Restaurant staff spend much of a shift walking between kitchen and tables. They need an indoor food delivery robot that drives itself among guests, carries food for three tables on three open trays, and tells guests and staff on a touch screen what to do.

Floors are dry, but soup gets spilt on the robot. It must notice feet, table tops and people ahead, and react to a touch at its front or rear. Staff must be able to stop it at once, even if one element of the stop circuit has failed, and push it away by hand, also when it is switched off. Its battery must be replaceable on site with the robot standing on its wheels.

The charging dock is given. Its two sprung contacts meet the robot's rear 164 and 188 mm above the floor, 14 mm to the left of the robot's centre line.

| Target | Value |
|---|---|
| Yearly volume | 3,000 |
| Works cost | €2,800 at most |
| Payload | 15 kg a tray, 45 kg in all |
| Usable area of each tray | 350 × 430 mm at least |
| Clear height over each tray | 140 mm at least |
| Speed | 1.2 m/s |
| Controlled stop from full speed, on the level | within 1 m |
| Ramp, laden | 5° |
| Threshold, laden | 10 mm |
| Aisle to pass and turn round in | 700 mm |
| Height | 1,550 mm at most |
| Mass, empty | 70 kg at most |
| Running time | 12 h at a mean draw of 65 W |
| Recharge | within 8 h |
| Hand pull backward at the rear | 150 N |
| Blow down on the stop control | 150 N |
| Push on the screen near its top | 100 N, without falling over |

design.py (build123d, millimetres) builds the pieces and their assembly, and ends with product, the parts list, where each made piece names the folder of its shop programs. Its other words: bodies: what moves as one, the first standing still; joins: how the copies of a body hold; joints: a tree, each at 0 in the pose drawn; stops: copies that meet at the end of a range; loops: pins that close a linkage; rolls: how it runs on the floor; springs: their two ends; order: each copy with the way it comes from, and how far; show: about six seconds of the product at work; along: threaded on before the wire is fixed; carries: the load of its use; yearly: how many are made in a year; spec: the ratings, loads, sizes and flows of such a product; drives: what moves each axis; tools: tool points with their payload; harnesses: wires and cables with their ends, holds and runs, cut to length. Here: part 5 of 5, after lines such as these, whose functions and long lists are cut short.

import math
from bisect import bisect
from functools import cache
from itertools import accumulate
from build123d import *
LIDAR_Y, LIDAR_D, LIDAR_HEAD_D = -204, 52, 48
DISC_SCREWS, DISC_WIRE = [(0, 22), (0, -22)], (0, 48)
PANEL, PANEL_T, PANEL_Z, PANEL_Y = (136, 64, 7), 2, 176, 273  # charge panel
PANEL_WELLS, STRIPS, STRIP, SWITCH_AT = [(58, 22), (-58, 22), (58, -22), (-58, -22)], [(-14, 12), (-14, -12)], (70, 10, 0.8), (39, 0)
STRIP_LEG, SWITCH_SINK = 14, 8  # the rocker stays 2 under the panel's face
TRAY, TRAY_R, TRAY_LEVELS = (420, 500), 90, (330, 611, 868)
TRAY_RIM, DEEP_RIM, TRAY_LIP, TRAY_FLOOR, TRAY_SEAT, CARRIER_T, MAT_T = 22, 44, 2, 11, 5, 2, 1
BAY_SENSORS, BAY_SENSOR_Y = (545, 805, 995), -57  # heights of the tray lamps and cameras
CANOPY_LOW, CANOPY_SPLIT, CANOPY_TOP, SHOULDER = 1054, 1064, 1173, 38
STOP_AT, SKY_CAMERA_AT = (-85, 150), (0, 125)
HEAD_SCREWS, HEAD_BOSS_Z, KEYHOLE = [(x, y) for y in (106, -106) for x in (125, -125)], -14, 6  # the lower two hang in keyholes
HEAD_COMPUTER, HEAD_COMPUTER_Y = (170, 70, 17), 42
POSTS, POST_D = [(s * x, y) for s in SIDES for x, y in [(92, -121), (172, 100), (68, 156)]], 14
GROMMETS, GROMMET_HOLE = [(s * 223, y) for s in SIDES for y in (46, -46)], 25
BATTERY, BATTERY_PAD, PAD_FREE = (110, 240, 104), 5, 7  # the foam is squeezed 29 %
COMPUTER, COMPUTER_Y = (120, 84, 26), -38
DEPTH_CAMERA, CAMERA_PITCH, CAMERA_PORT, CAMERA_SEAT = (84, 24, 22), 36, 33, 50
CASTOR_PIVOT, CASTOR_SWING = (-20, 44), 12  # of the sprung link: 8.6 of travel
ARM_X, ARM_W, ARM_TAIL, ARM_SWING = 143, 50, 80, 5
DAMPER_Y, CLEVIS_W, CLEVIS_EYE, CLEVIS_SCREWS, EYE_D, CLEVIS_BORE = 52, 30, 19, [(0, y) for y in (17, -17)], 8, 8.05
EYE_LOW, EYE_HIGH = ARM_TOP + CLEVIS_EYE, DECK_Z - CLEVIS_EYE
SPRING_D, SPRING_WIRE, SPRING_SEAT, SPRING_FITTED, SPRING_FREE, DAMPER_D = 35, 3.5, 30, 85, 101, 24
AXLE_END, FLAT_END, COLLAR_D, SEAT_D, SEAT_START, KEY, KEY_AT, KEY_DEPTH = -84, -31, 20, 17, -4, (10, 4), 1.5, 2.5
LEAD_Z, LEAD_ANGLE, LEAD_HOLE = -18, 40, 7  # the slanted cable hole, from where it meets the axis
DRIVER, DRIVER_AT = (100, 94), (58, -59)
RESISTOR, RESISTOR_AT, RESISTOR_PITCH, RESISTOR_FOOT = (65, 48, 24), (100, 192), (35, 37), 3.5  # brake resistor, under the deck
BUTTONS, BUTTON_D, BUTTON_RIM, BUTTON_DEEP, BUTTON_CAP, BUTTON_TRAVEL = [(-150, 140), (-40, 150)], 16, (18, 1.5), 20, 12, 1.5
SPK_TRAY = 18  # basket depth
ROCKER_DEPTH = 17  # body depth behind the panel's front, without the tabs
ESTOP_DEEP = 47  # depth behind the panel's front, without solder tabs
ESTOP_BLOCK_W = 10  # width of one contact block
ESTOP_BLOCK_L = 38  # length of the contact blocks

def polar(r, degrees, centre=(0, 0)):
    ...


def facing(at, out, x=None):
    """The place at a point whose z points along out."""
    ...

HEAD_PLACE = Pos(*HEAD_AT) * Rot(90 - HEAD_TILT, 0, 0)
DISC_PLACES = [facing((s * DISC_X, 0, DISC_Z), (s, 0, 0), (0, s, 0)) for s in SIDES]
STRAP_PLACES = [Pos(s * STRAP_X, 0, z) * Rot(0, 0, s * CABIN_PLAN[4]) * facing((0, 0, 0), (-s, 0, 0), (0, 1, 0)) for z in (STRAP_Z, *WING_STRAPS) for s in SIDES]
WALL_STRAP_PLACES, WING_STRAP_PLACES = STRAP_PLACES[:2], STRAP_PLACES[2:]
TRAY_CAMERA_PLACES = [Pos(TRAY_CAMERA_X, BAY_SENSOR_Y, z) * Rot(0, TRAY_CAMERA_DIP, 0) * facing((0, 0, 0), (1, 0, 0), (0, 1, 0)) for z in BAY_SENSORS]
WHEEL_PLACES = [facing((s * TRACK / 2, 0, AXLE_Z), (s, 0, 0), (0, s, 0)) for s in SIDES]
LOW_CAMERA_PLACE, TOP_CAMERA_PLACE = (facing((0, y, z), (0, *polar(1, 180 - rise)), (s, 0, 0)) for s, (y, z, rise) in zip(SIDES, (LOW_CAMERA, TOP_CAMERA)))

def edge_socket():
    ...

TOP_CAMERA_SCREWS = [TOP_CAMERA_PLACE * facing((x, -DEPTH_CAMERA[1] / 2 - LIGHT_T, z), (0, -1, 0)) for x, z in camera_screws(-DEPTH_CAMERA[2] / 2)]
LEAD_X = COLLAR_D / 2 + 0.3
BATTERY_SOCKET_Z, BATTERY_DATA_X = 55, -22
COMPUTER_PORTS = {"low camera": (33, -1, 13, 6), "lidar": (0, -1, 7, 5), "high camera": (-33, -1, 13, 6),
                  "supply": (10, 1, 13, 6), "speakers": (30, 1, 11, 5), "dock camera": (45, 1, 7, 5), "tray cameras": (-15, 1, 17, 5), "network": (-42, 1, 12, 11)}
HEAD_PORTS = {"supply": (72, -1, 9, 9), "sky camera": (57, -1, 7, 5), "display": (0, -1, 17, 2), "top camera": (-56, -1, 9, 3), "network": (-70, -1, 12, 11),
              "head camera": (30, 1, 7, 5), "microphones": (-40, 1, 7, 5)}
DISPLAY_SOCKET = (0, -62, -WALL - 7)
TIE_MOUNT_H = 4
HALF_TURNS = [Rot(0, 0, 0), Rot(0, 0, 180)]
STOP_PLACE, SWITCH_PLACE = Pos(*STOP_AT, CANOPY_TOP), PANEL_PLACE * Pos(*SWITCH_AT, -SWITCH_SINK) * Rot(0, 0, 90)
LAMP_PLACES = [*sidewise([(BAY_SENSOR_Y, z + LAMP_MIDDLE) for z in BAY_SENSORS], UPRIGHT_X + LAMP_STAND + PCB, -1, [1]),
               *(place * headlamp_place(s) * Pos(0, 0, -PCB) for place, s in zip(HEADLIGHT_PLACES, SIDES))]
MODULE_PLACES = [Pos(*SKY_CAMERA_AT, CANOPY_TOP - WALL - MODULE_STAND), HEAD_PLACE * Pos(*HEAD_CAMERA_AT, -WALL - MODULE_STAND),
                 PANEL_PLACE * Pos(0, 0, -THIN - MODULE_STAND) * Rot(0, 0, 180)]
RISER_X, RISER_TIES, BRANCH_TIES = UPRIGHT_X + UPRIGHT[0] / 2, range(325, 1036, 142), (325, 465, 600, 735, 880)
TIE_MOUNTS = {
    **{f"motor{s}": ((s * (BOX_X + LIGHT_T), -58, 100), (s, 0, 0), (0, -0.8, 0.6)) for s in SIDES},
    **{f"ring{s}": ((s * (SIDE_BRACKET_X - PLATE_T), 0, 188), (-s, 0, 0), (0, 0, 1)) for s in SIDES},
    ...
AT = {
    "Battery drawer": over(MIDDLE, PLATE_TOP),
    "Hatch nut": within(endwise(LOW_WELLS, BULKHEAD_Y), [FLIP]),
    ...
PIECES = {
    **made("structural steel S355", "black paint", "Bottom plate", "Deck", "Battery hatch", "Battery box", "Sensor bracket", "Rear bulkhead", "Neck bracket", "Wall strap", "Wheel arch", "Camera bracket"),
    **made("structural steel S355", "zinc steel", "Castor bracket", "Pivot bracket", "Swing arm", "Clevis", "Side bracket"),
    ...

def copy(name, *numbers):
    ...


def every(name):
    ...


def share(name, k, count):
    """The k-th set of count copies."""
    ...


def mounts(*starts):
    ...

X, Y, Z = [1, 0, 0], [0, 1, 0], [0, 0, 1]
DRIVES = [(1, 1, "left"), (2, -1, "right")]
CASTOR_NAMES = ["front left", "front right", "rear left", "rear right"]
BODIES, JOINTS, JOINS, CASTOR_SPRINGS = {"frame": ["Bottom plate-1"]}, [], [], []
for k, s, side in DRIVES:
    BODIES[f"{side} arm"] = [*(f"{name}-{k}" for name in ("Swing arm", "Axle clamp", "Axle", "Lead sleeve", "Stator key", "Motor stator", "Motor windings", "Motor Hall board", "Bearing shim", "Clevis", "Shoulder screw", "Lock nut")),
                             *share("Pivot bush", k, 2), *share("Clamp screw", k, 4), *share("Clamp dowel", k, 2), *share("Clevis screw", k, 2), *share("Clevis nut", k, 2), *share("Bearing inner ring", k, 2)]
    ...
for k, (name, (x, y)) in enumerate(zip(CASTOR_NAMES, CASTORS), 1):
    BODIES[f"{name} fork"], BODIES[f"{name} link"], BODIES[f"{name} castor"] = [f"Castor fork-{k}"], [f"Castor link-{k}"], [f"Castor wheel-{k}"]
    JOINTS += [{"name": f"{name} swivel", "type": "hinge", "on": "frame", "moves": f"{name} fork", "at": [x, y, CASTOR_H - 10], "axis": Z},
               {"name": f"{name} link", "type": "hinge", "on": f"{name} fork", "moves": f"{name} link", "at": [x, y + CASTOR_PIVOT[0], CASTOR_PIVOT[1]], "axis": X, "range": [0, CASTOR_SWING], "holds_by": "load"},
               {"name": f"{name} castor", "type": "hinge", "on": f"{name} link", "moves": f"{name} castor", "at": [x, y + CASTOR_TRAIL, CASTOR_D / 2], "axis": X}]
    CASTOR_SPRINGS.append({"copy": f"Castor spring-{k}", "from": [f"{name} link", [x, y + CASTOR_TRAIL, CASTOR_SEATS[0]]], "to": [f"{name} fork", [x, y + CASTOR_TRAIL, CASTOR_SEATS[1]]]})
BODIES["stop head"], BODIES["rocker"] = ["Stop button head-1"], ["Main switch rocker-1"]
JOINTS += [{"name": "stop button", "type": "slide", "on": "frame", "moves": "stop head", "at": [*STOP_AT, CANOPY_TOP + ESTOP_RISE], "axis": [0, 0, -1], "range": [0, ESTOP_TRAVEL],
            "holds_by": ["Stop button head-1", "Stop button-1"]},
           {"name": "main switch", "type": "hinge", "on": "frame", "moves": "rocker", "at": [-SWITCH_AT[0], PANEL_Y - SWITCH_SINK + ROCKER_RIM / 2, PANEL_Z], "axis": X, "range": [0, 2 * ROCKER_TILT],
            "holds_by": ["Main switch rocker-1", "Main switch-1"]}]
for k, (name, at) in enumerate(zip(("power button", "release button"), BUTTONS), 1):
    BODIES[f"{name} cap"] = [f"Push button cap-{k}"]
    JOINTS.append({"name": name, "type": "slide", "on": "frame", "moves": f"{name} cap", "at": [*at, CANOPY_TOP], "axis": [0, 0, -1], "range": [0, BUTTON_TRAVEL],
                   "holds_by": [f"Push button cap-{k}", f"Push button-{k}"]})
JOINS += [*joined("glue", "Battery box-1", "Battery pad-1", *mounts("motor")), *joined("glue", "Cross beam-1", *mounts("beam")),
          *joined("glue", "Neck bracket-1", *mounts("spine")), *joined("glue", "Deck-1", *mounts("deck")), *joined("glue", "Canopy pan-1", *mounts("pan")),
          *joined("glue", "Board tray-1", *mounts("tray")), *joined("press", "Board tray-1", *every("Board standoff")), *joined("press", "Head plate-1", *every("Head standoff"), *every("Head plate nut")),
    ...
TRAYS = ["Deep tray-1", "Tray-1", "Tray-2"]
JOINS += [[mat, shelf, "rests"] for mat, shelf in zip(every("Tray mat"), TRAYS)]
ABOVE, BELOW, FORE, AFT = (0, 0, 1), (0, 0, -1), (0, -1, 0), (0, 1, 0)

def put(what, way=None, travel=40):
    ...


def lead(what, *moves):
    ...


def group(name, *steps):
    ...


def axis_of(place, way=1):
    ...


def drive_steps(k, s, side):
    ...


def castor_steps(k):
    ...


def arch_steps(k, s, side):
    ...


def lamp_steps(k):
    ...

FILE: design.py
def module_steps(k):
    back = axis_of(MODULE_PLACES[k - 1], -1)
    return [put(f"Camera module-{k}", back), put(share("Module screw", k + len(BAY_SENSORS), 2), back)]


def tray_camera_steps(k):
    back = axis_of(TRAY_CAMERA_PLACES[k - 1], -1)
    return [group(f"tray camera {k}", put(f"Camera bezel-{k}"), put(f"Tray camera-{k}", back), put(share("Module screw", k, 2), back)), put(f"@tray camera {k}", LEFT)]


def strap_steps(k):
    inward = RIGHT if k % 2 else LEFT
    return [group(f"strap {k}", put(f"Wall strap-{k}"), put(f"Strap nut-{k}", axis_of(STRAP_PLACES[k - 1]))), put(f"@strap {k}", inward), put(f"Strap screw-{k}", inward)]


def tray_steps(k):
    return [lead(f"Tray carrier-{k}", (0, 0, 5), (0, -520, 0)), lead(TRAYS[k - 1], (0, 0, 5), (0, -520, 0)), lead(share("Tray screw", k, 4), (0, 0, 60), (0, -520, 0)), lead(f"Tray mat-{k}", (0, 0, 40), (0, -520, 0))]


SCREEN, NAPE, LEFT, RIGHT = axis_of(HEAD_PLACE), axis_of(HEAD_PLACE, -1), (1, 0, 0), (-1, 0, 0)
ORDER = [
    # running gear
    put("Bottom plate-1"), put(every("Sensor dowel"), ABOVE), put(every("Skid"), BELOW), put(every("Skid screw"), BELOW),
    *(step for drive in DRIVES for step in drive_steps(*drive)), *(step for k in (1, 2, 3, 4) for step in castor_steps(k)),
    # battery box, boards and sensors
    group("box", put("Battery box-1"), put(every("Box nut"), BELOW, 130), put("Battery pad-1", AFT, 260), put(mounts("motor1"), LEFT), put(mounts("motor-1"), RIGHT)),
    put("@box", ABOVE, 250), put(every("Box screw"), ABOVE, 130),
    group("boards", put("Board tray-1"), put(every("Board standoff"), BELOW), put(mounts("tray"), ABOVE), put([*every("Motor driver"), "Power board-1", "Controller board-1"], ABOVE), put(every("Board screw"), ABOVE)),
    put("@boards", ABOVE, 130), put(every("Board tray screw"), ABOVE),
    group("sensors", put("Sensor bracket-1"), put(share("Sensor bracket nut", 1, 2), AFT), put(share("Sensor bracket nut", 2, 2), BELOW),
          put(["Lidar-1", "Depth camera-1"], ABOVE, 130), put(every("Lidar screw"), BELOW), put(every("Shelf screw"), axis_of(LOW_CAMERA_PLACE, -1))),
    put("@sensors", ABOVE, 250), put(every("Sensor bracket screw"), ABOVE, 200),
    group("panel", put("Charge panel-1"), put(every("Charge contact"), AFT), put(["Main switch-1", "Main switch rocker-1"], AFT), *module_steps(3)),
    group("bulkhead", put("Rear bulkhead-1"), put(every("Bulkhead nut")[:2], BELOW, 20), put(every("Bulkhead nut")[2:] + every("Small bulkhead nut"), FORE),
          *(put([f"Speaker{part}-{k}" for part in ("", " magnet", " cone", " terminals")], AFT) for k in (1, 2)), put(every("Speaker screw"), AFT)),
    put(every("Post"), ABOVE, 300), put(share("Post screw", 1, 6), BELOW),
    # deck and uprights
    group("deck", put("Deck-1"), put(copy("Clevis", 3, 4), BELOW), put(share("Clevis screw", 2, 4), BELOW), put(share("Clevis nut", 2, 4), ABOVE), put(["Brake resistor-1", "Depth camera-2"], BELOW),
          put(every("Resistor screw"), BELOW), put(["Deck dam-1", *every("Camera screw")], ABOVE), put(share("Grommet", 1, 4), ABOVE), put(mounts("deck"), BELOW),
          put("@bulkhead", BELOW, 80), put(every("Bulkhead top screw"), ABOVE),
          *(step for drive in DRIVES for step in arch_steps(*drive)), put(every("Upright"), ABOVE), put(every("Upright screw"), BELOW)),
    put("@deck", ABOVE, 300), put([*share("Post screw", 2, 6), *every("Sensor top screw")], ABOVE), put(every("Arch screw"), BELOW), put("@panel", AFT, 60), put(every("Panel screw"), AFT),
    put("Shoulder screw-3", LEFT, 130), put("Lock nut-3", RIGHT, 20), put("Shoulder screw-4", RIGHT, 130), put("Lock nut-4", LEFT, 20),
    group("computer", put("Computer plate-1"), put("Navigation computer-1", BELOW), put(every("Computer screw"), ABOVE)), put("@computer", ABOVE, 60), put(every("Computer plate screw"), ABOVE),
    put("Top cover-1", ABOVE, 820), put(every("Top cover screw"), ABOVE, 50), put(every("Liner gasket"), ABOVE), put(mounts("riser"), AFT), put(mounts("branch"), FORE),
    group("left liner", put("Left liner-1"), put(every("Lamp diffuser"), LEFT), *(step for k in (1, 2, 3) for step in lamp_steps(k))),
    lead("@left liner", (-40, 0, 0), (0, -400, 0)), put(copy("Liner screw", 1, 2), RIGHT),
    lead("Right liner-1", (40, 0, 0), (0, -400, 0)), put(copy("Liner screw", 4, 5), LEFT),
    # canopy
    put("Cross beam-1", LEFT, 520), put(every("Beam screw"), ABOVE, 80), put(mounts("beam"), ABOVE, 80),
    group("top camera", put("Camera bracket-1"), put("Depth camera-3", BELOW), put(every("Top camera screw"), axis_of(TOP_CAMERA_SCREWS[0]))),
    group("spine", put("Neck bracket-1"), put(every("Bridge standoff"), BELOW), put(every("Shield standoff"), FORE, 20), put("Bridge board-1", ABOVE), put(every("Bridge screw"), ABOVE),
          put("@top camera", FORE), put(every("Camera bracket screw"), FORE, 80), put(mounts("spine"), ABOVE)),
    put("@spine", ABOVE, 100), put(every("Neck bracket screw"), ABOVE),
    group("left headlight", put("Left headlight lens-1"), *lamp_steps(4)), group("right headlight", put("Right headlight lens-1"), *lamp_steps(5)),
    group("pan", put("Canopy pan-1"), put("@left headlight", ABOVE, 110), put("@right headlight", ABOVE, 110), put(mounts("pan"), ABOVE, 110)),
    lead("@pan", (0, 0, -120), (0, -540, 0)), put(every("Pan screw"), BELOW), put("Liner screw-3", RIGHT), put("Liner screw-6", LEFT),
    *(step for k in (1, 2, 3) for step in tray_camera_steps(k)),
    group("hood", put("Hood-1"), *module_steps(1), *(put([f"Push button-{k}", f"Push button cap-{k}"], ABOVE) for k in (1, 2)), put(every("Push button nut"), BELOW, 120),
          put(["Stop button-1", "Stop button head-1"], ABOVE), put("Stop button nut-1", BELOW, 120), put("Stop button contacts-1", BELOW, 120)),
    put("@hood", ABOVE, 180), put(every("Hood screw"), BELOW, 120), put("Neck cover-1", ABOVE, 140),
    # head
    put("Head shell-1", SCREEN, 150), group("head plate", put("Head plate-1"), put(every("Head standoff"), NAPE), put(every("Head plate nut"), SCREEN)),
    put("@head plate", SCREEN), put(every("Head plate screw"), SCREEN), put(every("Head back screw"), NAPE),
    put("Head computer-1", SCREEN), put(every("Head computer screw"), SCREEN),
    group("screen", put("Screen frame-1"), put(["Display-1", "Microphone array-1"], NAPE), *module_steps(2), put(share("Head shell screw", 2, 2), NAPE)),
    lead("@screen", Plane(HEAD_PLACE).y_dir * KEYHOLE, axis_of(HEAD_PLACE, 50)), put(share("Head shell screw", 1, 2), NAPE),
    # covers and trays
    put("Left pillar cover-1", LEFT, 60), put(share("Pillar screw", 1, 8), RIGHT), put("Right pillar cover-1", RIGHT, 60), put(share("Pillar screw", 2, 8), LEFT),
    # the battery and both skirts go on, and come off, with the robot complete and on its wheels
    group("pack", put("Battery drawer-1"), put("Battery-1", ABOVE), put(every("Pack screw"), BELOW)), put("@pack", AFT, 420),
    group("hatch", put("Battery hatch-1"), put(every("Hatch nut"), FORE)), put("@hatch", AFT), put(every("Hatch screw"), AFT), put(every("Drawer screw"), ABOVE, 20),
    group("front skirt", put("Front skirt-1"), put(["Low window-1", "High window-1", "Switching edge-2"], FORE), put("Bumper-2", FORE, 100)),
    put("@front skirt", FORE, 300), put(share("Skirt screw", 1, 4), FORE, 160),
    group("rear skirt", put("Rear skirt-1"), put("Switching edge-1", AFT), put("Bumper-1", AFT, 100)), put("@rear skirt", AFT, 300), put(share("Skirt screw", 2, 4), AFT, 50),

    put(share("Seam screw", 1, 4), LEFT), put(share("Seam screw", 2, 4), RIGHT),
    lead("Service lid-1", (0, 0, 50), (0, -450, 0)), put(every("Lid screw"), ABOVE, 60),
    *(put(what, (s, 0, 0)) for k, s, _ in DRIVES for what in (f"Side disc-{k}", f"Ring board-{k}", f"Light ring-{k}", f"Disc cap-{k}", share("Disc screw", k, 2))),
    *(step for k, s, _ in DRIVES for n in range(3 * k - 2, 3 * k + 1) for step in (group(f"tray bracket {n}", put(f"Tray bracket-{n}"), put(share("Tray bracket dowel", n, 2), (s, 0, 0))),
                                                                                   put(f"@tray bracket {n}", (-s, 0, 0)), put(share("Tray bracket screw", n, 2), (-s, 0, 0), 60))),
    *(step for k in (1, 2, 3) for step in tray_steps(k)),
    *(step for k in range(1, len(STRAP_PLACES) + 1) for step in strap_steps(k)),
    group("rear wall", put("Rear wall-1"), put("Grip-1", FORE, 200), put(every("Grip screw"), AFT)), put("@rear wall", AFT, 220), put(every("Rear wall screw"), AFT),
    *(put(f"Wall side screw-{k}", axis_of(place, -1)) for k, place in enumerate(WALL_STRAP_PLACES, 1)),
    put("Rear shield-1", AFT, 220), put([*every("Low shield screw"), *every("High shield screw")], AFT),
    *(step for k, place in enumerate(WING_STRAP_PLACES, 1) for step in (lead(f"Wing spacer-{k}", (0, 0, 20), axis_of(place, 40), (0, -520, 0)), put(f"Wing screw-{k}", axis_of(place, -1)))),
]


# ---------------------------------------------------------------- wiring
# Rails
#   BAT    25.6 V   battery, fused at 30 A inside its case (its silicone AWG12 lead bears 38 A); charged at 7 A through a 10 A fuse and three diodes, with a sense line that tells the controller of the dock
#   VM     25.6 V, 12 A and 36 A for seconds   BAT through a 25 A fuse and two 40 A stop relays in series, the second bridged by a precharge resistor,
#          then a 15 A fuse to each motor driver (silicone AWG16, 21 A); above 31.5 V a chopper, on a 5 A fuse and watched by the controller, burns what braking gives back
#   +12V   12 V, 4 A   BAT through a 5 A fuse of its own, the main switch (2 A) and the converter, then a 3 A fuse to the controller board and another, up the left pillar, to the bridge board;
#          the power button starts it, and the controller holds it until both computers have shut down; it stops at 21 V; the main switch only isolates, for service and transport
#   STANDBY  25.6 V   from ahead of the main switch through a 0.3 A fuse, to the power and release buttons
#   +5V    5 V         made on each driver for its motor's sensors, and in each computer for its cameras, lidar and microphones
# Loads
#   hub motors, 0.9 N m an ampere: 6.1 A each and 18 A for seconds, with Hall sensors and encoders: Motor driver-1 and -2, by the motor harnesses
#   stop button: each contact feeds one stop relay's coil with no delay, by the stop harnesses and the riser; the second also feeds the drivers' gate enable and brake relays, by the drive bus,
#          through a small relay on the power board (coil 12 V, 12 mA; contact between STOP_B and STOP_AB) that the first contact holds closed, so that either contact drops them
#   braking is electric: by the drivers, at up to 1 m/s2 on the level and 0.5 down a wet 5 degree ramp, where the controller keeps it to 0.8 m/s; on a stop or any loss of power the brake relays fall and short the windings.
#          That stops it but does not hold it: it is parked on the level, as on 5 degrees it would roll on, laden, at up to 0.4 m/s; there is no brake coil and no fan
#   release button: while it is held it lifts the brake relays, even with the robot switched off, by the stop harnesses, the riser and the drive bus
#   brake resistor, with its thermal fuse: power board, by the harness of its name
#   both bumpers' switching edges and the battery's gauge: controller board, each by the harness of its name
#   lidar, low and high depth cameras, tray and dock cameras, speakers: navigation computer, likewise
#   display, microphones, head, sky and top cameras: head computer, likewise
#   ring and tray lamps: controller board; headlights: bridge board

def spot(place, *at):
    return [round(v, 2) for v in (place * Pos(*at)).position]


def turned(place, way):
    return [round(v, 4) for v in (place * Pos(*way)).position - place.position]


def header(board, number, **more):
    return {"board": board, "ref": f"J{number}", **more}


def socket(on, by, place, at, out, row=X, **more):
    """An end on a bought unit, given in that unit's frame."""
    return {"on": on, "by": by, "at": spot(place, *at), "out": turned(place, out), "row": turned(place, row), **more}


def computer_port(name, by, **more):
    x, edge, _, _ = COMPUTER_PORTS[name]
    return socket("Navigation computer-1", by, AT["Navigation computer"][0], (x, edge * COMPUTER[1] / 2, -COMPUTER[2] / 2), (0, edge, 0), **more)


def head_port(name, by, **more):
    x, edge, _, _ = HEAD_PORTS[name]
    return socket("Head computer-1", by, AT["Head computer"][0], (x, edge * HEAD_COMPUTER[1] / 2, HEAD_COMPUTER[2] / 2), (0, edge, 0), **more)


def module_port(k):
    return socket(f"Camera module-{k}", "JST GH 4", MODULE_PLACES[k - 1], (2.5, 0, -6.2), X, Y)


def tray_camera_port(k):
    return socket(f"Tray camera-{k}", "JST GH 4", AT["Tray camera"][k - 1], (0, -2.5, -6.2), FORE)


def ties(d, *names):
    """Cable ties on the mounts of these names, round a bundle d across."""
    return {name: {"tie": mounts(name)[0], "at": spot(facing(*TIE_MOUNTS[name]), 0, 0, TIE_MOUNT_H + d / 2), "along": list(TIE_MOUNTS[name][2])} for name in names}


def post_tie(k, z, d, side=-1, name="post"):
    """A cable tie that holds a bundle d across against the inner (-1) or outer (1) side of a post."""
    x, y = POSTS[k - 1]
    return {name: {"tie": f"Post-{k}", "at": [x + side * math.copysign(POST_D + d, x) / 2, y, z], "along": Z}}


def wires(a, b, *rows):
    """Rows of net, pin at a, pin at b, wire and amps."""
    return [[net, f"{a}.{p}", f"{b}.{q}", wire, amps] for net, p, q, wire, amps in rows]


USB_D = 2.6


def usb(a, b, first=1, tag="", amps=0.15):
    """A screened cable with a twisted 90 ohm pair; its drain wire is crimped with the ground core at both ends."""
    cores = [("+5V", "red", amps), ("D-", "white", 0.01), ("D+", "green", 0.01), ("GND", "black", amps)]
    return [{"kind": "4x0.08 screened twisted-pair USB 2.0 cable", "d": USB_D, "from": a, "to": b,
             "cores": [[tag + net, str(first + k), str(1 + k), colour, load] for k, (net, colour, load) in enumerate(cores)]}]


def harness(name, after, ends, runs, holds=None, **conductors):
    return {"name": name, "after": after, "ends": ends, "holds": holds or {}, "runs": runs, **conductors}


def covered(cover, *via):
    return {"via": list(via), "cover": cover}


def ready_made(kind, d, amps):
    return [{"kind": kind, "d": d, "from": "a", "to": "b", "amps": amps}]


def up_the_pillar(s):
    """From under the deck, through the rear grommet, up behind the upright and in along the cross beam."""
    x, y = s * GROMMETS[0][0], GROMMETS[0][1]
    steps = [item for k, (low, high) in enumerate(zip(RISER_TIES, RISER_TIES[1:]), 1) for item in (high - low + 2, f"riser{s}_{k}")]
    return [f"deck{s}_0", 208, [s * 165, 18, 240], [s * 200, 44, 228], [x, y, 250], [x, y, 280], f"riser{s}_0", *steps,
            148, [s * 229, 41, 1058], [s * 220, 43, 1075], [s * 195, 38, 1079], [s * 160, 23, 1076], f"beam{s}"]


def pillar_ties(s, d):
    return ties(d, f"deck{s}_0", *(f"riser{s}_{k}" for k in range(len(RISER_TIES))), f"beam{s}")


def to_the_bays(s, *start):
    """From a plug, through the front grommet and up before the upright, with a twig to each tray bay."""
    x, y = s * GROMMETS[1][0], GROMMETS[1][1]
    steps = [item for k, (low, high) in enumerate(zip(BRANCH_TIES, BRANCH_TIES[1:]), 1) for item in (high - low + 2, f"branch{s}_{k}")]
    twigs = [[f"branch{s}_{k}", *([z - BRANCH_TIES[k] - 22, [226, -44, z - 55]] if s > 0 else [z - BRANCH_TIES[k] + 26, [-238, -52, z - 25]])] for k, z in zip((1, 3, 4), BAY_SENSORS)]
    return [covered("tape", *start, f"deck{s}_2", 188, [s * 170, -38, 245], [s * 208, -44, 236], [x, y, 255], [x, y, 280], f"branch{s}_0", *steps),
            *(covered("twisted", *twig, f"bay{k}") if s > 0 else [*twig, f"bay{k}"] for k, twig in enumerate(twigs, 1))]


def bay_ties(s, d):
    return ties(d, f"deck{s}_2", *(f"branch{s}_{k}" for k in range(len(BRANCH_TIES))))


POWER_BOARD, CONTROLLER, BRIDGE_BOARD = "Power board-1", "Controller board-1", "Bridge board-1"
BOARDS_IN, PANEL_IN, SPINE_ON, PAN_ON, HEAD_OPEN = (f"{name} screw-1" for name in ("Board tray", "Panel", "Neck bracket", "Pan", "Head computer"))
DECK_ON = "Computer plate screw-1"  # the base is still open on all sides
STOP_PLUG = [-20, 222, 1090]  # just inside the hood's rear rim, where fingers reach it before the hood is lowered
CAN = [("CANH", 3, 3, "AWG24 yellow", 0.05), ("CANL", 4, 4, "AWG24 green", 0.05)]
CAMERA_SOCKET = (CAMERA_PORT, 0, -DEPTH_CAMERA[2])

HARNESSES = [
    harness("Battery", DECK_ON, {"a": socket("Battery-1", "XT60", AT["Battery"][0], (0, BATTERY[1] / 2, BATTERY_SOCKET_Z), AFT, after="@pack"), "b": header(POWER_BOARD, 1)},
            [["a", 175, [2, 170, 92], [28, 195, 100], [52, 168, 125], "post"], covered("braid", "post", 135, [54, 155, 212], [32, 130, 224], "b")], post_tie(3, 168, 9.4),
            wires=wires("a", "b", ("GND", 1, 1, "AWG12 black silicone", 14.5), ("BAT", 2, 2, "AWG12 red silicone", 14.5))),
    harness("Battery gauge", DECK_ON, {"a": socket("Battery-1", "JST PH 3", AT["Battery"][0], (BATTERY_DATA_X, BATTERY[1] / 2 + 0.8, BATTERY_SOCKET_Z), AFT, after="@pack"), "b": header(CONTROLLER, 8)},
            [covered("twisted", "a", 160, [-22, 165, 92], [-40, 190, 100], [-57, 165, 125], "post", 120, [-60, 150, 195], [-65, 115, 200], "b")], post_tie(6, 160, 3),
            wires=wires("a", "b", *[(net, k, k, f"AWG26 {colour}", 0.05) for k, (net, colour) in enumerate([("GND", "black"), ("CANH", "yellow"), ("CANL", "green")], 1)])),
    harness("Rear bumper", DECK_ON, {"a": socket("Switching edge-1", "JST XH 2", HALF_TURNS[0], edge_socket(), FORE, after="@rear skirt"), "b": header(CONTROLLER, 10, keyed="label")},
            [covered("twisted", "a", 160, [-57, 225, 64], [-62, 185, 60], "post", 180, [-79, 156, 185], [-82, 118, 200], "b")], post_tie(6, 98, 2.6, 1),
            wires=wires("a", "b", ("EDGE_REAR", 1, 1, "AWG24 brown", 0.01), ("GND", 2, 2, "AWG24 black", 0.01))),
    harness("Front bumper", DECK_ON, {"a": socket("Switching edge-2", "JST XH 2", HALF_TURNS[1], edge_socket(), FORE, after="@front skirt"), "b": header(CONTROLLER, 9, keyed="label")},
            [covered("twisted", "a", 205, [25, -215, 55], [60, -165, 48], [82, -132, 52], "post", 94, "post top", 235, [72, -108, 222], [20, -62, 228], [-50, 8, 212], "b")],
            {**post_tie(1, 98, 2.6), **post_tie(1, 190, 2.6, name="post top")},
            wires=wires("a", "b", ("EDGE_FRONT", 1, 1, "AWG24 brown", 0.01), ("GND", 2, 2, "AWG24 black", 0.01))),
    harness("Main switch", PANEL_IN, {"a": header(POWER_BOARD, 2), "b": socket("Main switch-1", "spade 6.3", SWITCH_PLACE, (5, 0, -ROCKER_DEPTH - 2), BELOW, pitch=10)},
            [["a", 200, [55, 100, 228], [0, 100, 238], [-26, 130, 252], "deck switch", 145, [-32, 198, 240], [-37, 190, 195], "b"]], ties(4.8, "deck switch"),
            wires=wires("a", "b", ("FEED", 1, 1, "AWG18 red silicone", 2.2), ("VIN", 2, 2, "AWG18 orange silicone", 2.2))),
    harness("Charge contacts", PANEL_IN, {"a": header(POWER_BOARD, 3), **{pole: socket(f"Charge contact-{k}", "spade 6.3", place, ((STRIP[0] - STRIP[2]) / 2, 0, 7 - STRIP_LEG), BELOW)
                                                                       for k, (pole, place) in enumerate(zip(("plus", "minus"), AT["Charge contact"]), 1)}},
            [["a", 100, [12, 90, 194], [0, 110, 168], "tray", 90, "fork"], ["fork", 43, "plus"], ["fork", 43, "minus"]], {**ties(5.8, "tray"), "fork": {"at": [-20, 215, PANEL_Z], "along": Y}},
            wires=wires("a", "minus", ("GND", 1, 1, "AWG16 black silicone", 7)) + wires("a", "plus", ("CHARGE", 2, 1, "AWG16 red silicone", 7))),
    harness("Controller", BOARDS_IN, {"a": header(POWER_BOARD, 6), "b": header(CONTROLLER, 1)}, [["a", 80, [0, 30, 196], "b"]],
            wires=wires("a", "b", ("CONTROL_12V>+12V", 1, 1, "AWG22 red", 2), ("GND", 2, 2, "AWG22 black", 2), ("STOP_AB>STOP_B", 4, 4, "AWG24 orange", 0.15), ("RELEASE", 12, 12, "AWG24 violet", 0.14),
                        *[(net, k, k, f"AWG26 {colour}", 0.01) for net, k, colour in [("ENABLE", 3, "white"), ("LAMP", 5, "blue"), ("V_SENSE", 6, "grey"), ("DOCKED", 7, "violet"), ("MID_SENSE", 8, "brown"),
                                                                                     ("DUMP_SENSE", 9, "yellow"), ("KEY_SENSE", 10, "green"), ("HOLD", 11, "pink")]])),
    harness("Brake resistor", PANEL_IN, {"a": socket("Brake resistor-1", "lead", AT["Brake resistor"][0], (RESISTOR[0] / 2, 0, RESISTOR[2] / 2), X, Y), "b": header(POWER_BOARD, 8)},
            [covered("twisted", "a", 115, [160, 185, 252], [150, 152, 255], "deck resistor", 150, [110, 80, 245], [72, 48, 222], "b")], ties(3.6, "deck resistor"),
            wires=wires("a", "b", ("DUMP", 1, 1, "AWG18 white PTFE", 4.6), ("DUMP_FEED", 2, 2, "AWG18 white PTFE", 4.6))),
    harness("Navigation computer", DECK_ON, {"a": header(CONTROLLER, 4), "b": computer_port("supply", "JST XH 4")}, [covered("twisted", "a", 140, [-10, 72, 220], [8, 40, 250], "b")],
            wires=wires("a", "b", ("+12V", 1, 1, "AWG22 red", 1.5), ("GND", 2, 2, "AWG22 black", 1.5), *CAN)),
    harness("Lidar", DECK_ON, {"a": computer_port("lidar", "JST GH 4"), "b": socket("Lidar-1", "JST GH 4", AT["Lidar"][0], (0, LIDAR_D / 2 + 1, 12), AFT)},
            [["a", 150, [0, -112, 238], [0, -125, 180], [0, -150, 164], "b"]], cables=usb("a", "b", amps=0.4)),
    harness("Low camera", DECK_ON, {"a": computer_port("low camera", "USB-A"), "b": socket("Depth camera-1", "USB-C", AT["Depth camera"][0], CAMERA_SOCKET, BELOW)},
            [["a", 215, [33, -140, 240], [36, -148, 205], [50, -156, 165], [52, -168, 130], [38, -195, 120], "b"]], cables=ready_made("USB cable", 4, 0.4)),
    harness("High camera", DECK_ON, {"a": computer_port("high camera", "USB-A"), "b": socket("Depth camera-2", "USB-C", AT["Depth camera"][1], CAMERA_SOCKET, BELOW)},
            [["a", 130, [-42, -165, 250], "b"]], cables=ready_made("USB cable", 4, 0.4)),
    harness("Dock camera", "Module screw-11", {"a": computer_port("dock camera", "JST GH 4", after=DECK_ON), "b": module_port(3)},
            [["a", 190, [40, 90, 250], "deck dock", 150, [26, 212, 240], [30, 215, 200], [30, 235, 179], [22, 255, PANEL_Z], "b"]], ties(USB_D, "deck dock"), cables=usb("a", "b")),
    harness("Speakers", "Speaker screw-1", {"a": computer_port("speakers", "JST PH 4", after=DECK_ON),
                                            **{side: socket(f"Speaker terminals-{k}", "solder", AT["Speaker"][k - 1], (0, -22, -SPK_TRAY - 1.5), BELOW, pitch=6) for k, _, side in DRIVES}},
            [["a", 175, [20, 90, 250], "deck rear"], *(covered("twisted", "deck rear", 175, [s * 25, 205, 232], [s * 88, 195, 200], side) for _, s, side in DRIVES)],
            ties(3.4, "deck rear"),
            wires=[wire for k, _, side in DRIVES for wire in wires("a", side, (f"SPK{k}+", 2 * k - 1, 1, "AWG24 red", 1), (f"SPK{k}-", 2 * k, 2, "AWG24 black", 1))]),
    harness("Tray lamps", "Liner screw-4", {"a": header(CONTROLLER, 7), **{f"bay{k}": header(f"Lamp board-{k}", 1) for k in (1, 2, 3)}},
            to_the_bays(1, "a", 302, [-35, 95, 215], [40, 45, 230], [75, -15, 232], [90, -34, 252]), bay_ties(1, 3.4),
            wires=[wire for k in (1, 2, 3) for wire in wires("a", f"bay{k}", ("LAMP_FEED>+12V", 2 * k - 1, 1, "AWG26 red", 0.05), (f"BAY_{k}>LAMP_RETURN", 2 * k, 2, "AWG26 blue", 0.05))]),
    harness("Tray cameras", "Liner screw-4", {"a": computer_port("tray cameras", "JST GH 12"), **{f"bay{k}": tray_camera_port(k) for k in (1, 2, 3)}},
            to_the_bays(-1, "a", 192, [-22, 32, 240], [-50, 25, 226], [-78, -18, 232], [-92, -34, 252]), bay_ties(-1, 6),
            cables=[cable for k in (1, 2, 3) for cable in usb("a", f"bay{k}", 4 * k - 3, f"BAY{k} ")]),
    harness("Riser", SPINE_ON, {"a": header(POWER_BOARD, 7), "b": header(BRIDGE_BOARD, 1)},
            [covered("braid", "a", 137, [68, 14, 225], [88, 12, 254], *up_the_pillar(1), 155, [85, 28, 1085], [45, 58, 1122], "b")], pillar_ties(1, 5.6),
            wires=wires("a", "b", ("RISER_12V>+12V", 1, 1, "AWG20 red", 1.4), ("STOP_A", 2, 2, "AWG24 yellow", 0.1), ("STOP_B", 3, 3, "AWG24 orange", 0.22), ("GND", 4, 4, "AWG20 black", 1.4),
                        ("LAMP", 5, 5, "AWG24 blue", 0.01), ("KEY", 6, 6, "AWG24 green", 0.01), ("FREE", 7, 7, "AWG24 violet", 0.14), ("STANDBY", 8, 8, "AWG24 white", 0.14))),
    harness("Network", SPINE_ON, {"a": computer_port("network", "RJ45"), "b": head_port("network", "RJ45", after=HEAD_OPEN)},
            [["a", 137, [-58, 56, 248], [-82, 42, 250], [-95, 17, 257], *up_the_pillar(-1), 150, [-75, 18, 1082], [-42, -10, 1082], "spine2", 250, [-50, -105, 1082], [-70, -142, 1120], [-70, -146, 1190], "b"]],
            {**pillar_ties(-1, 3.8), **ties(3.8, "spine2")}, cables=ready_made("Cat6 slim patch cable", 3.8, 0.1)),
    harness("Head supply", SPINE_ON, {"a": header(BRIDGE_BOARD, 5), "b": head_port("supply", "barrel", after=HEAD_OPEN)},
            [covered("sleeve", "a", 140, [8, 38, 1118], [34, -10, 1088], "spine0", 245, [55, -105, 1082], [71, -142, 1120], [71, -146, 1190], "b")], ties(3.6, "spine0"),
            wires=wires("a", "b", ("HEAD_12V", 1, 1, "AWG20 red", 1.2), ("GND", 2, 2, "AWG20 black", 1.2))),
    harness("Stop button", "Stop button contacts-1", {"a": {"by": "JST SM 8", "at": STOP_PLUG, "out": list(RIGHT), "row": Z, "mates": "Stop line.b", "after": "@hood"},
                                                      **{name: socket("Stop button contacts-1", "ferrule", STOP_PLACE, (0, s * ESTOP_BLOCK_L / 2, 8 - ESTOP_DEEP), (0, s, 0), pitch=ESTOP_BLOCK_W)
                                                         for name, s in (("feed", 1), ("back", -1))},
                                                      **{name: socket(f"Push button-{k}", "solder", AT["Push button"][k - 1], (0, 0, -BUTTON_DEEP - 6), BELOW, pitch=7)
                                                         for k, name in enumerate(("power", "release"), 1)}},
            [covered("tape", "a", 175, [-100, 215, 1090], [-122, 170, 1095], "fork"), ["fork", 185, [-110, 105, 1120], [-108, 170, 1128], [-95, 200, 1132], "feed"], ["fork", 85, [-112, 102, 1115], [-92, 102, 1132], "back"],
             covered("twisted", "fork", 95, [-132, 108, 1105], [-150, 128, 1116], "power"), covered("twisted", "fork", 160, [-108, 100, 1100], [-60, 125, 1104], [-42, 148, 1122], "release")],
            {"fork": {"at": [-122, 130, 1105], "along": Y}},
            wires=wires("a", "feed", ("STOP_FEED", 1, 1, "AWG22 red", 0.1), ("STOP_FEED", 3, 2, "AWG22 red", 0.22)) + wires("a", "back", ("STOP_A", 2, 1, "AWG22 yellow", 0.1), ("STOP_B", 4, 2, "AWG22 orange", 0.22))
            + wires("a", "power", ("KEY", 5, 1, "AWG24 green", 0.01), ("STANDBY", 6, 2, "AWG24 white", 0.01)) + wires("a", "release", ("FREE", 7, 1, "AWG24 violet", 0.14), ("STANDBY", 8, 2, "AWG24 white", 0.14))),
    harness("Stop line", PAN_ON, {"a": header(BRIDGE_BOARD, 2), "b": {"by": "JST SM 8", "at": STOP_PLUG, "out": list(LEFT), "row": Z, "mates": "Stop button.a", "after": "@hood"}},
            [covered("tape", "a", 135, [-10, 92, 1122], [35, 120, 1095], "spine rear", 95, [36, 210, 1085], "b")], ties(5.4, "spine rear"),
            wires=wires("a", "b", ("STOP_FEED", 1, 1, "AWG22 red", 0.1), ("STOP_A", 2, 2, "AWG22 yellow", 0.1), ("STOP_FEED", 3, 3, "AWG22 red", 0.22), ("STOP_B", 4, 4, "AWG22 orange", 0.22),
                        ("KEY", 5, 5, "AWG24 green", 0.01), ("STANDBY", 6, 6, "AWG24 white", 0.01), ("FREE", 7, 7, "AWG24 violet", 0.14), ("STANDBY", 8, 8, "AWG24 white", 0.14))),
    harness("Sky camera", PAN_ON, {"a": head_port("sky camera", "JST GH 4", after=HEAD_OPEN), "b": module_port(1)},
            [["a", 270, [57, -146, 1190], [57, -140, 1120], [30, -100, 1082], "spine1", 275, [20, 10, 1105], [55, 70, 1140], [65, 115, 1150], [35, 127, 1157], "b"]], ties(USB_D, "spine1"), cables=usb("a", "b")),
    harness("Top camera", SPINE_ON, {"a": socket("Depth camera-3", "USB-C", AT["Depth camera"][2], CAMERA_SOCKET, BELOW), "b": head_port("top camera", "USB-C", after=HEAD_OPEN)},
            [["a", 185, [-45, -168, 1100], [-57, -156, 1130], [-58, -146, 1190], "b"]], cables=ready_made("USB cable", 4, 0.4)),
    harness("Display", HEAD_OPEN, {"a": head_port("display", "FFC 30"), "b": socket("Display-1", "FFC 30", HEAD_PLACE, DISPLAY_SOCKET, AFT)},
            [["a", 86, spot(HEAD_PLACE, 0, -25, -28), "b"]], cables=ready_made("FFC 30-way 0.5 pitch", 0.3, 0.45)),
    harness("Head camera", HEAD_OPEN, {"a": head_port("head camera", "JST GH 4"), "b": module_port(2)},
            [["a", 115, spot(HEAD_PLACE, 22, 98, -24), spot(HEAD_PLACE, -20, 106, -24), "b"]], cables=usb("a", "b")),
    harness("Microphones", HEAD_OPEN, {"a": head_port("microphones", "JST GH 4"), "b": socket("Microphone array-1", "JST GH 4", AT["Microphone array"][0], (-2.5, 0, -5), RIGHT, Y)},
            [["a", 105, spot(HEAD_PLACE, -32, 98, -16), spot(HEAD_PLACE, 5, 106, -14), "b"]], cables=usb("a", "b", amps=0.06)),
]

for k, s, side in DRIVES:
    driver, wheel, disc, title = f"Motor driver-{k}", WHEEL_PLACES[k - 1], DISC_PLACES[k - 1], side.capitalize()
    sensors = [("GND", "black"), ("+5V", "red"), ("HALL_A", "yellow"), ("HALL_B", "green"), ("HALL_C", "blue"), ("ENC_A", "white"), ("ENC_B", "grey")]
    slant = polar(1, 270 - LEAD_ANGLE)
    HARNESSES += [
        harness(f"{title} motor", BOARDS_IN, {"a": socket(f"Motor windings-{k}", "lead", wheel, (LEAD_X, 0, SEAT_START - 2.3), (slant[0], 0, slant[1]), Y),
                                              "b": header(driver, 2, out=[s, 0, 0], fitted_in_place=True), "c": header(driver, 4, fitted_in_place=True)},
                [["a", 80, spot(wheel, 1, 0, LEAD_Z), spot(wheel, 0, 0, LEAD_Z - 15), "seal"],
                 covered("sleeve", "seal", 100, [s * 92, -4, 80], [s * 70, -28, 80], f"motor{s}", 92, [s * 78, -82, 116], [s * 105, -84, 116], "fork"),
                 ["fork", 55, [s * 142, -66, 152], "b"], covered("twisted", "fork", 190 if s > 0 else 175, [s * 128, -82, 185], [s * 65, DRIVER_AT[1] + s * 35, 200], "c")],
                {"seal": {"by": f"Lead sleeve-{k}", "at": spot(wheel, 0, 0, AXLE_END + 3), "along": X}, **ties(5.4, f"motor{s}"), "fork": {"at": [s * 132, -82, 130], "along": [s * 0.6, 0, 0.8]}},
                wires=wires("a", "b", *[(net, pin, pin, f"AWG18 {colour} PTFE", 6.1) for net, pin, colour in (("U", 3, "yellow"), ("V", 2, "green"), ("W", 1, "blue"))])
                + wires("a", "c", *[(net, 3 + pin, pin, f"AWG28 {colour} flex", 0.03) for pin, (net, colour) in enumerate(sensors, 1)])),
        harness(f"{title} drive supply", BOARDS_IN, {"a": header(POWER_BOARD, 6 - k), "b": header(driver, 1)},
                [covered("twisted", "a", 85 + 50 * k, [72, -8 if s > 0 else 2, 196 + 8 * k], [s * 16 + 12, -52, 196 + 8 * k], "b")],
                wires=wires("a", "b", ("GND", 1, 1, "AWG16 black silicone", 6.1), (f"VM_{title[0]}>VM", 2, 2, "AWG16 red silicone", 6.1))),
        harness(f"{title} drive bus", BOARDS_IN, {"a": header(CONTROLLER, 1 + k), "b": header(driver, 3)},
                [covered("twisted", "a", 60 + 50 * k, [-10, -12, 196] if s > 0 else [-55, -40, 200], "b")],
                wires=wires("a", "b", ("+12V", 1, 1, "AWG22 red", 0.1), ("GND", 2, 2, "AWG22 black", 0.2), *CAN, ("STOP_B", 5, 5, "AWG24 orange", 0.07), ("RELEASE", 6, 6, "AWG24 violet", 0.07))),
        harness(f"{title} ring lamp", DECK_ON, {"a": header(CONTROLLER, 4 + k), "b": header(f"Ring board-{k}", 1, after=f"Ring board-{k}")},
                [covered("twisted", "a", *([257, [-15, 95, 205], [55, 45, 222], [85, -5, 240]] if s > 0 else [187, [-96, 70, 205], [-88, 0, 235]]), f"deck{s}_1",
                         143, [s * 170, -8, 248], [s * 220, 0, 225], f"ring{s}", 85, spot(disc, *DISC_WIRE, -13), spot(disc, *DISC_WIRE, 4), spot(disc, -10, 44, 10), "b")],
                ties(2, f"deck{s}_1", f"ring{s}"),
                wires=wires("a", "b", ("LAMP_FEED>+12V", 1, 1, "AWG26 red", 0.19), (f"RING_{title[0]}>LAMP_RETURN", 2, 2, "AWG26 blue", 0.19))),
        harness(f"{title} headlight", PAN_ON, {"a": header(BRIDGE_BOARD, 2 + k), "b": header(f"Lamp board-{3 + k}", 1)},
                [covered("twisted", "a", 225, [s * 25, 42, 1104], [s * 95, -25, 1080], [s * 132, -72, 1066], f"pan{s}", 145, spot(LAMP_PLACES[2 + k], 42, 0, -15), "b")], ties(2, f"pan{s}"),
                wires=wires("a", "b", ("LAMP_FEED>+12V", 1, 1, "AWG26 red", 0.05), ("LAMP_RETURN", 2, 2, "AWG26 blue", 0.05))),
    ]

PAYLOAD = 15  # kg on each tray
SWIVELS = [f"{name} swivel" for name in CASTOR_NAMES]
BUMP = {**{f"{side} suspension": ARM_SWING for _, _, side in DRIVES}, **{f"{name} link": CASTOR_SWING for name in CASTOR_NAMES}}

product = {
    "name": "Tray delivery robot",
    "yearly": 3000,
    "pieces": PIECES,
    "bodies": BODIES,
    "joins": JOINS,
    "joints": JOINTS,
    "loops": [{"between": [f"{side} damper rod", f"{side} arm"], "at": [s * ARM_X, DAMPER_Y, EYE_LOW], "axis": X} for _, s, side in DRIVES],
    "stops": [{"joint": f"{side} suspension", "at": way * ARM_SWING, "between": [f"Swing arm-{k}", f"{stop}-{k}"]} for k, _, side in DRIVES for way, stop in ((-1, "Droop stop"), (1, "Bump stop"))],
    "springs": [{"copy": f"Suspension spring-{k}", "from": [f"{side} damper rod", [s * ARM_X, DAMPER_Y, EYE_LOW + SPRING_SEAT]],
                 "to": [f"{side} damper", [s * ARM_X, DAMPER_Y, EYE_LOW + SPRING_SEAT + SPRING_FITTED]]} for k, s, side in DRIVES] + CASTOR_SPRINGS,
    "drives": [{"joint": f"{side} wheel", "by": [f"Motor stator-{k}", f"Motor rotor-{k}"], "rated": 5.5, "peak": 16, "speed": 834, "brake": False} for k, _, side in DRIVES],  # 1.2 m/s
    "rolls": {"along": list(FORE), "wheels": [*([f"{side} wheel", f"Tyre-{k}"] for k, _, side in DRIVES), *([f"{name} castor", f"Castor wheel-{k}"] for k, name in enumerate(CASTOR_NAMES, 1))]},
    "tools": [{"on": shelf, "at": [0, 0, z + TRAY_FLOOR], "payload_kg": PAYLOAD} for shelf, z in zip(TRAYS, TRAY_LEVELS)],
    "carries": [{"on": [shelf], "newtons": 10 * PAYLOAD} for shelf in TRAYS],
    "order": ORDER,
    "harnesses": HARNESSES,
    "show": [{"light": True, "seconds": 0.5}, {"move": {"roll": 700}, "seconds": 2},
             {"move": BUMP, "seconds": 0.5}, {"move": dict.fromkeys(BUMP, 0), "seconds": 0.5},
             {"move": {swivel: 180 for swivel in SWIVELS}, "seconds": 1}, {"move": {"roll": 0}, "seconds": 2}],
    "spec": {"size": [525, 558, 1375], "grams": 57000, "volts": 25.6, "watts": 65, "run_hours": 12,  # size: over the shell; watts: 52 standing, and 25 more half the time, for driving
             "loads": [{"on": "Grip-1", "newtons": 150, "way": list(AFT)}, {"on": "Hood-1", "newtons": 150, "way": list(BELOW), "at": [*STOP_AT, CANOPY_TOP]},
                       {"on": "Screen frame-1", "newtons": 100, "way": list(NAPE), "at": spot(HEAD_PLACE, 0, HEAD_SCREWS[0][1], 0)}]},  # it then leans on its skids
}
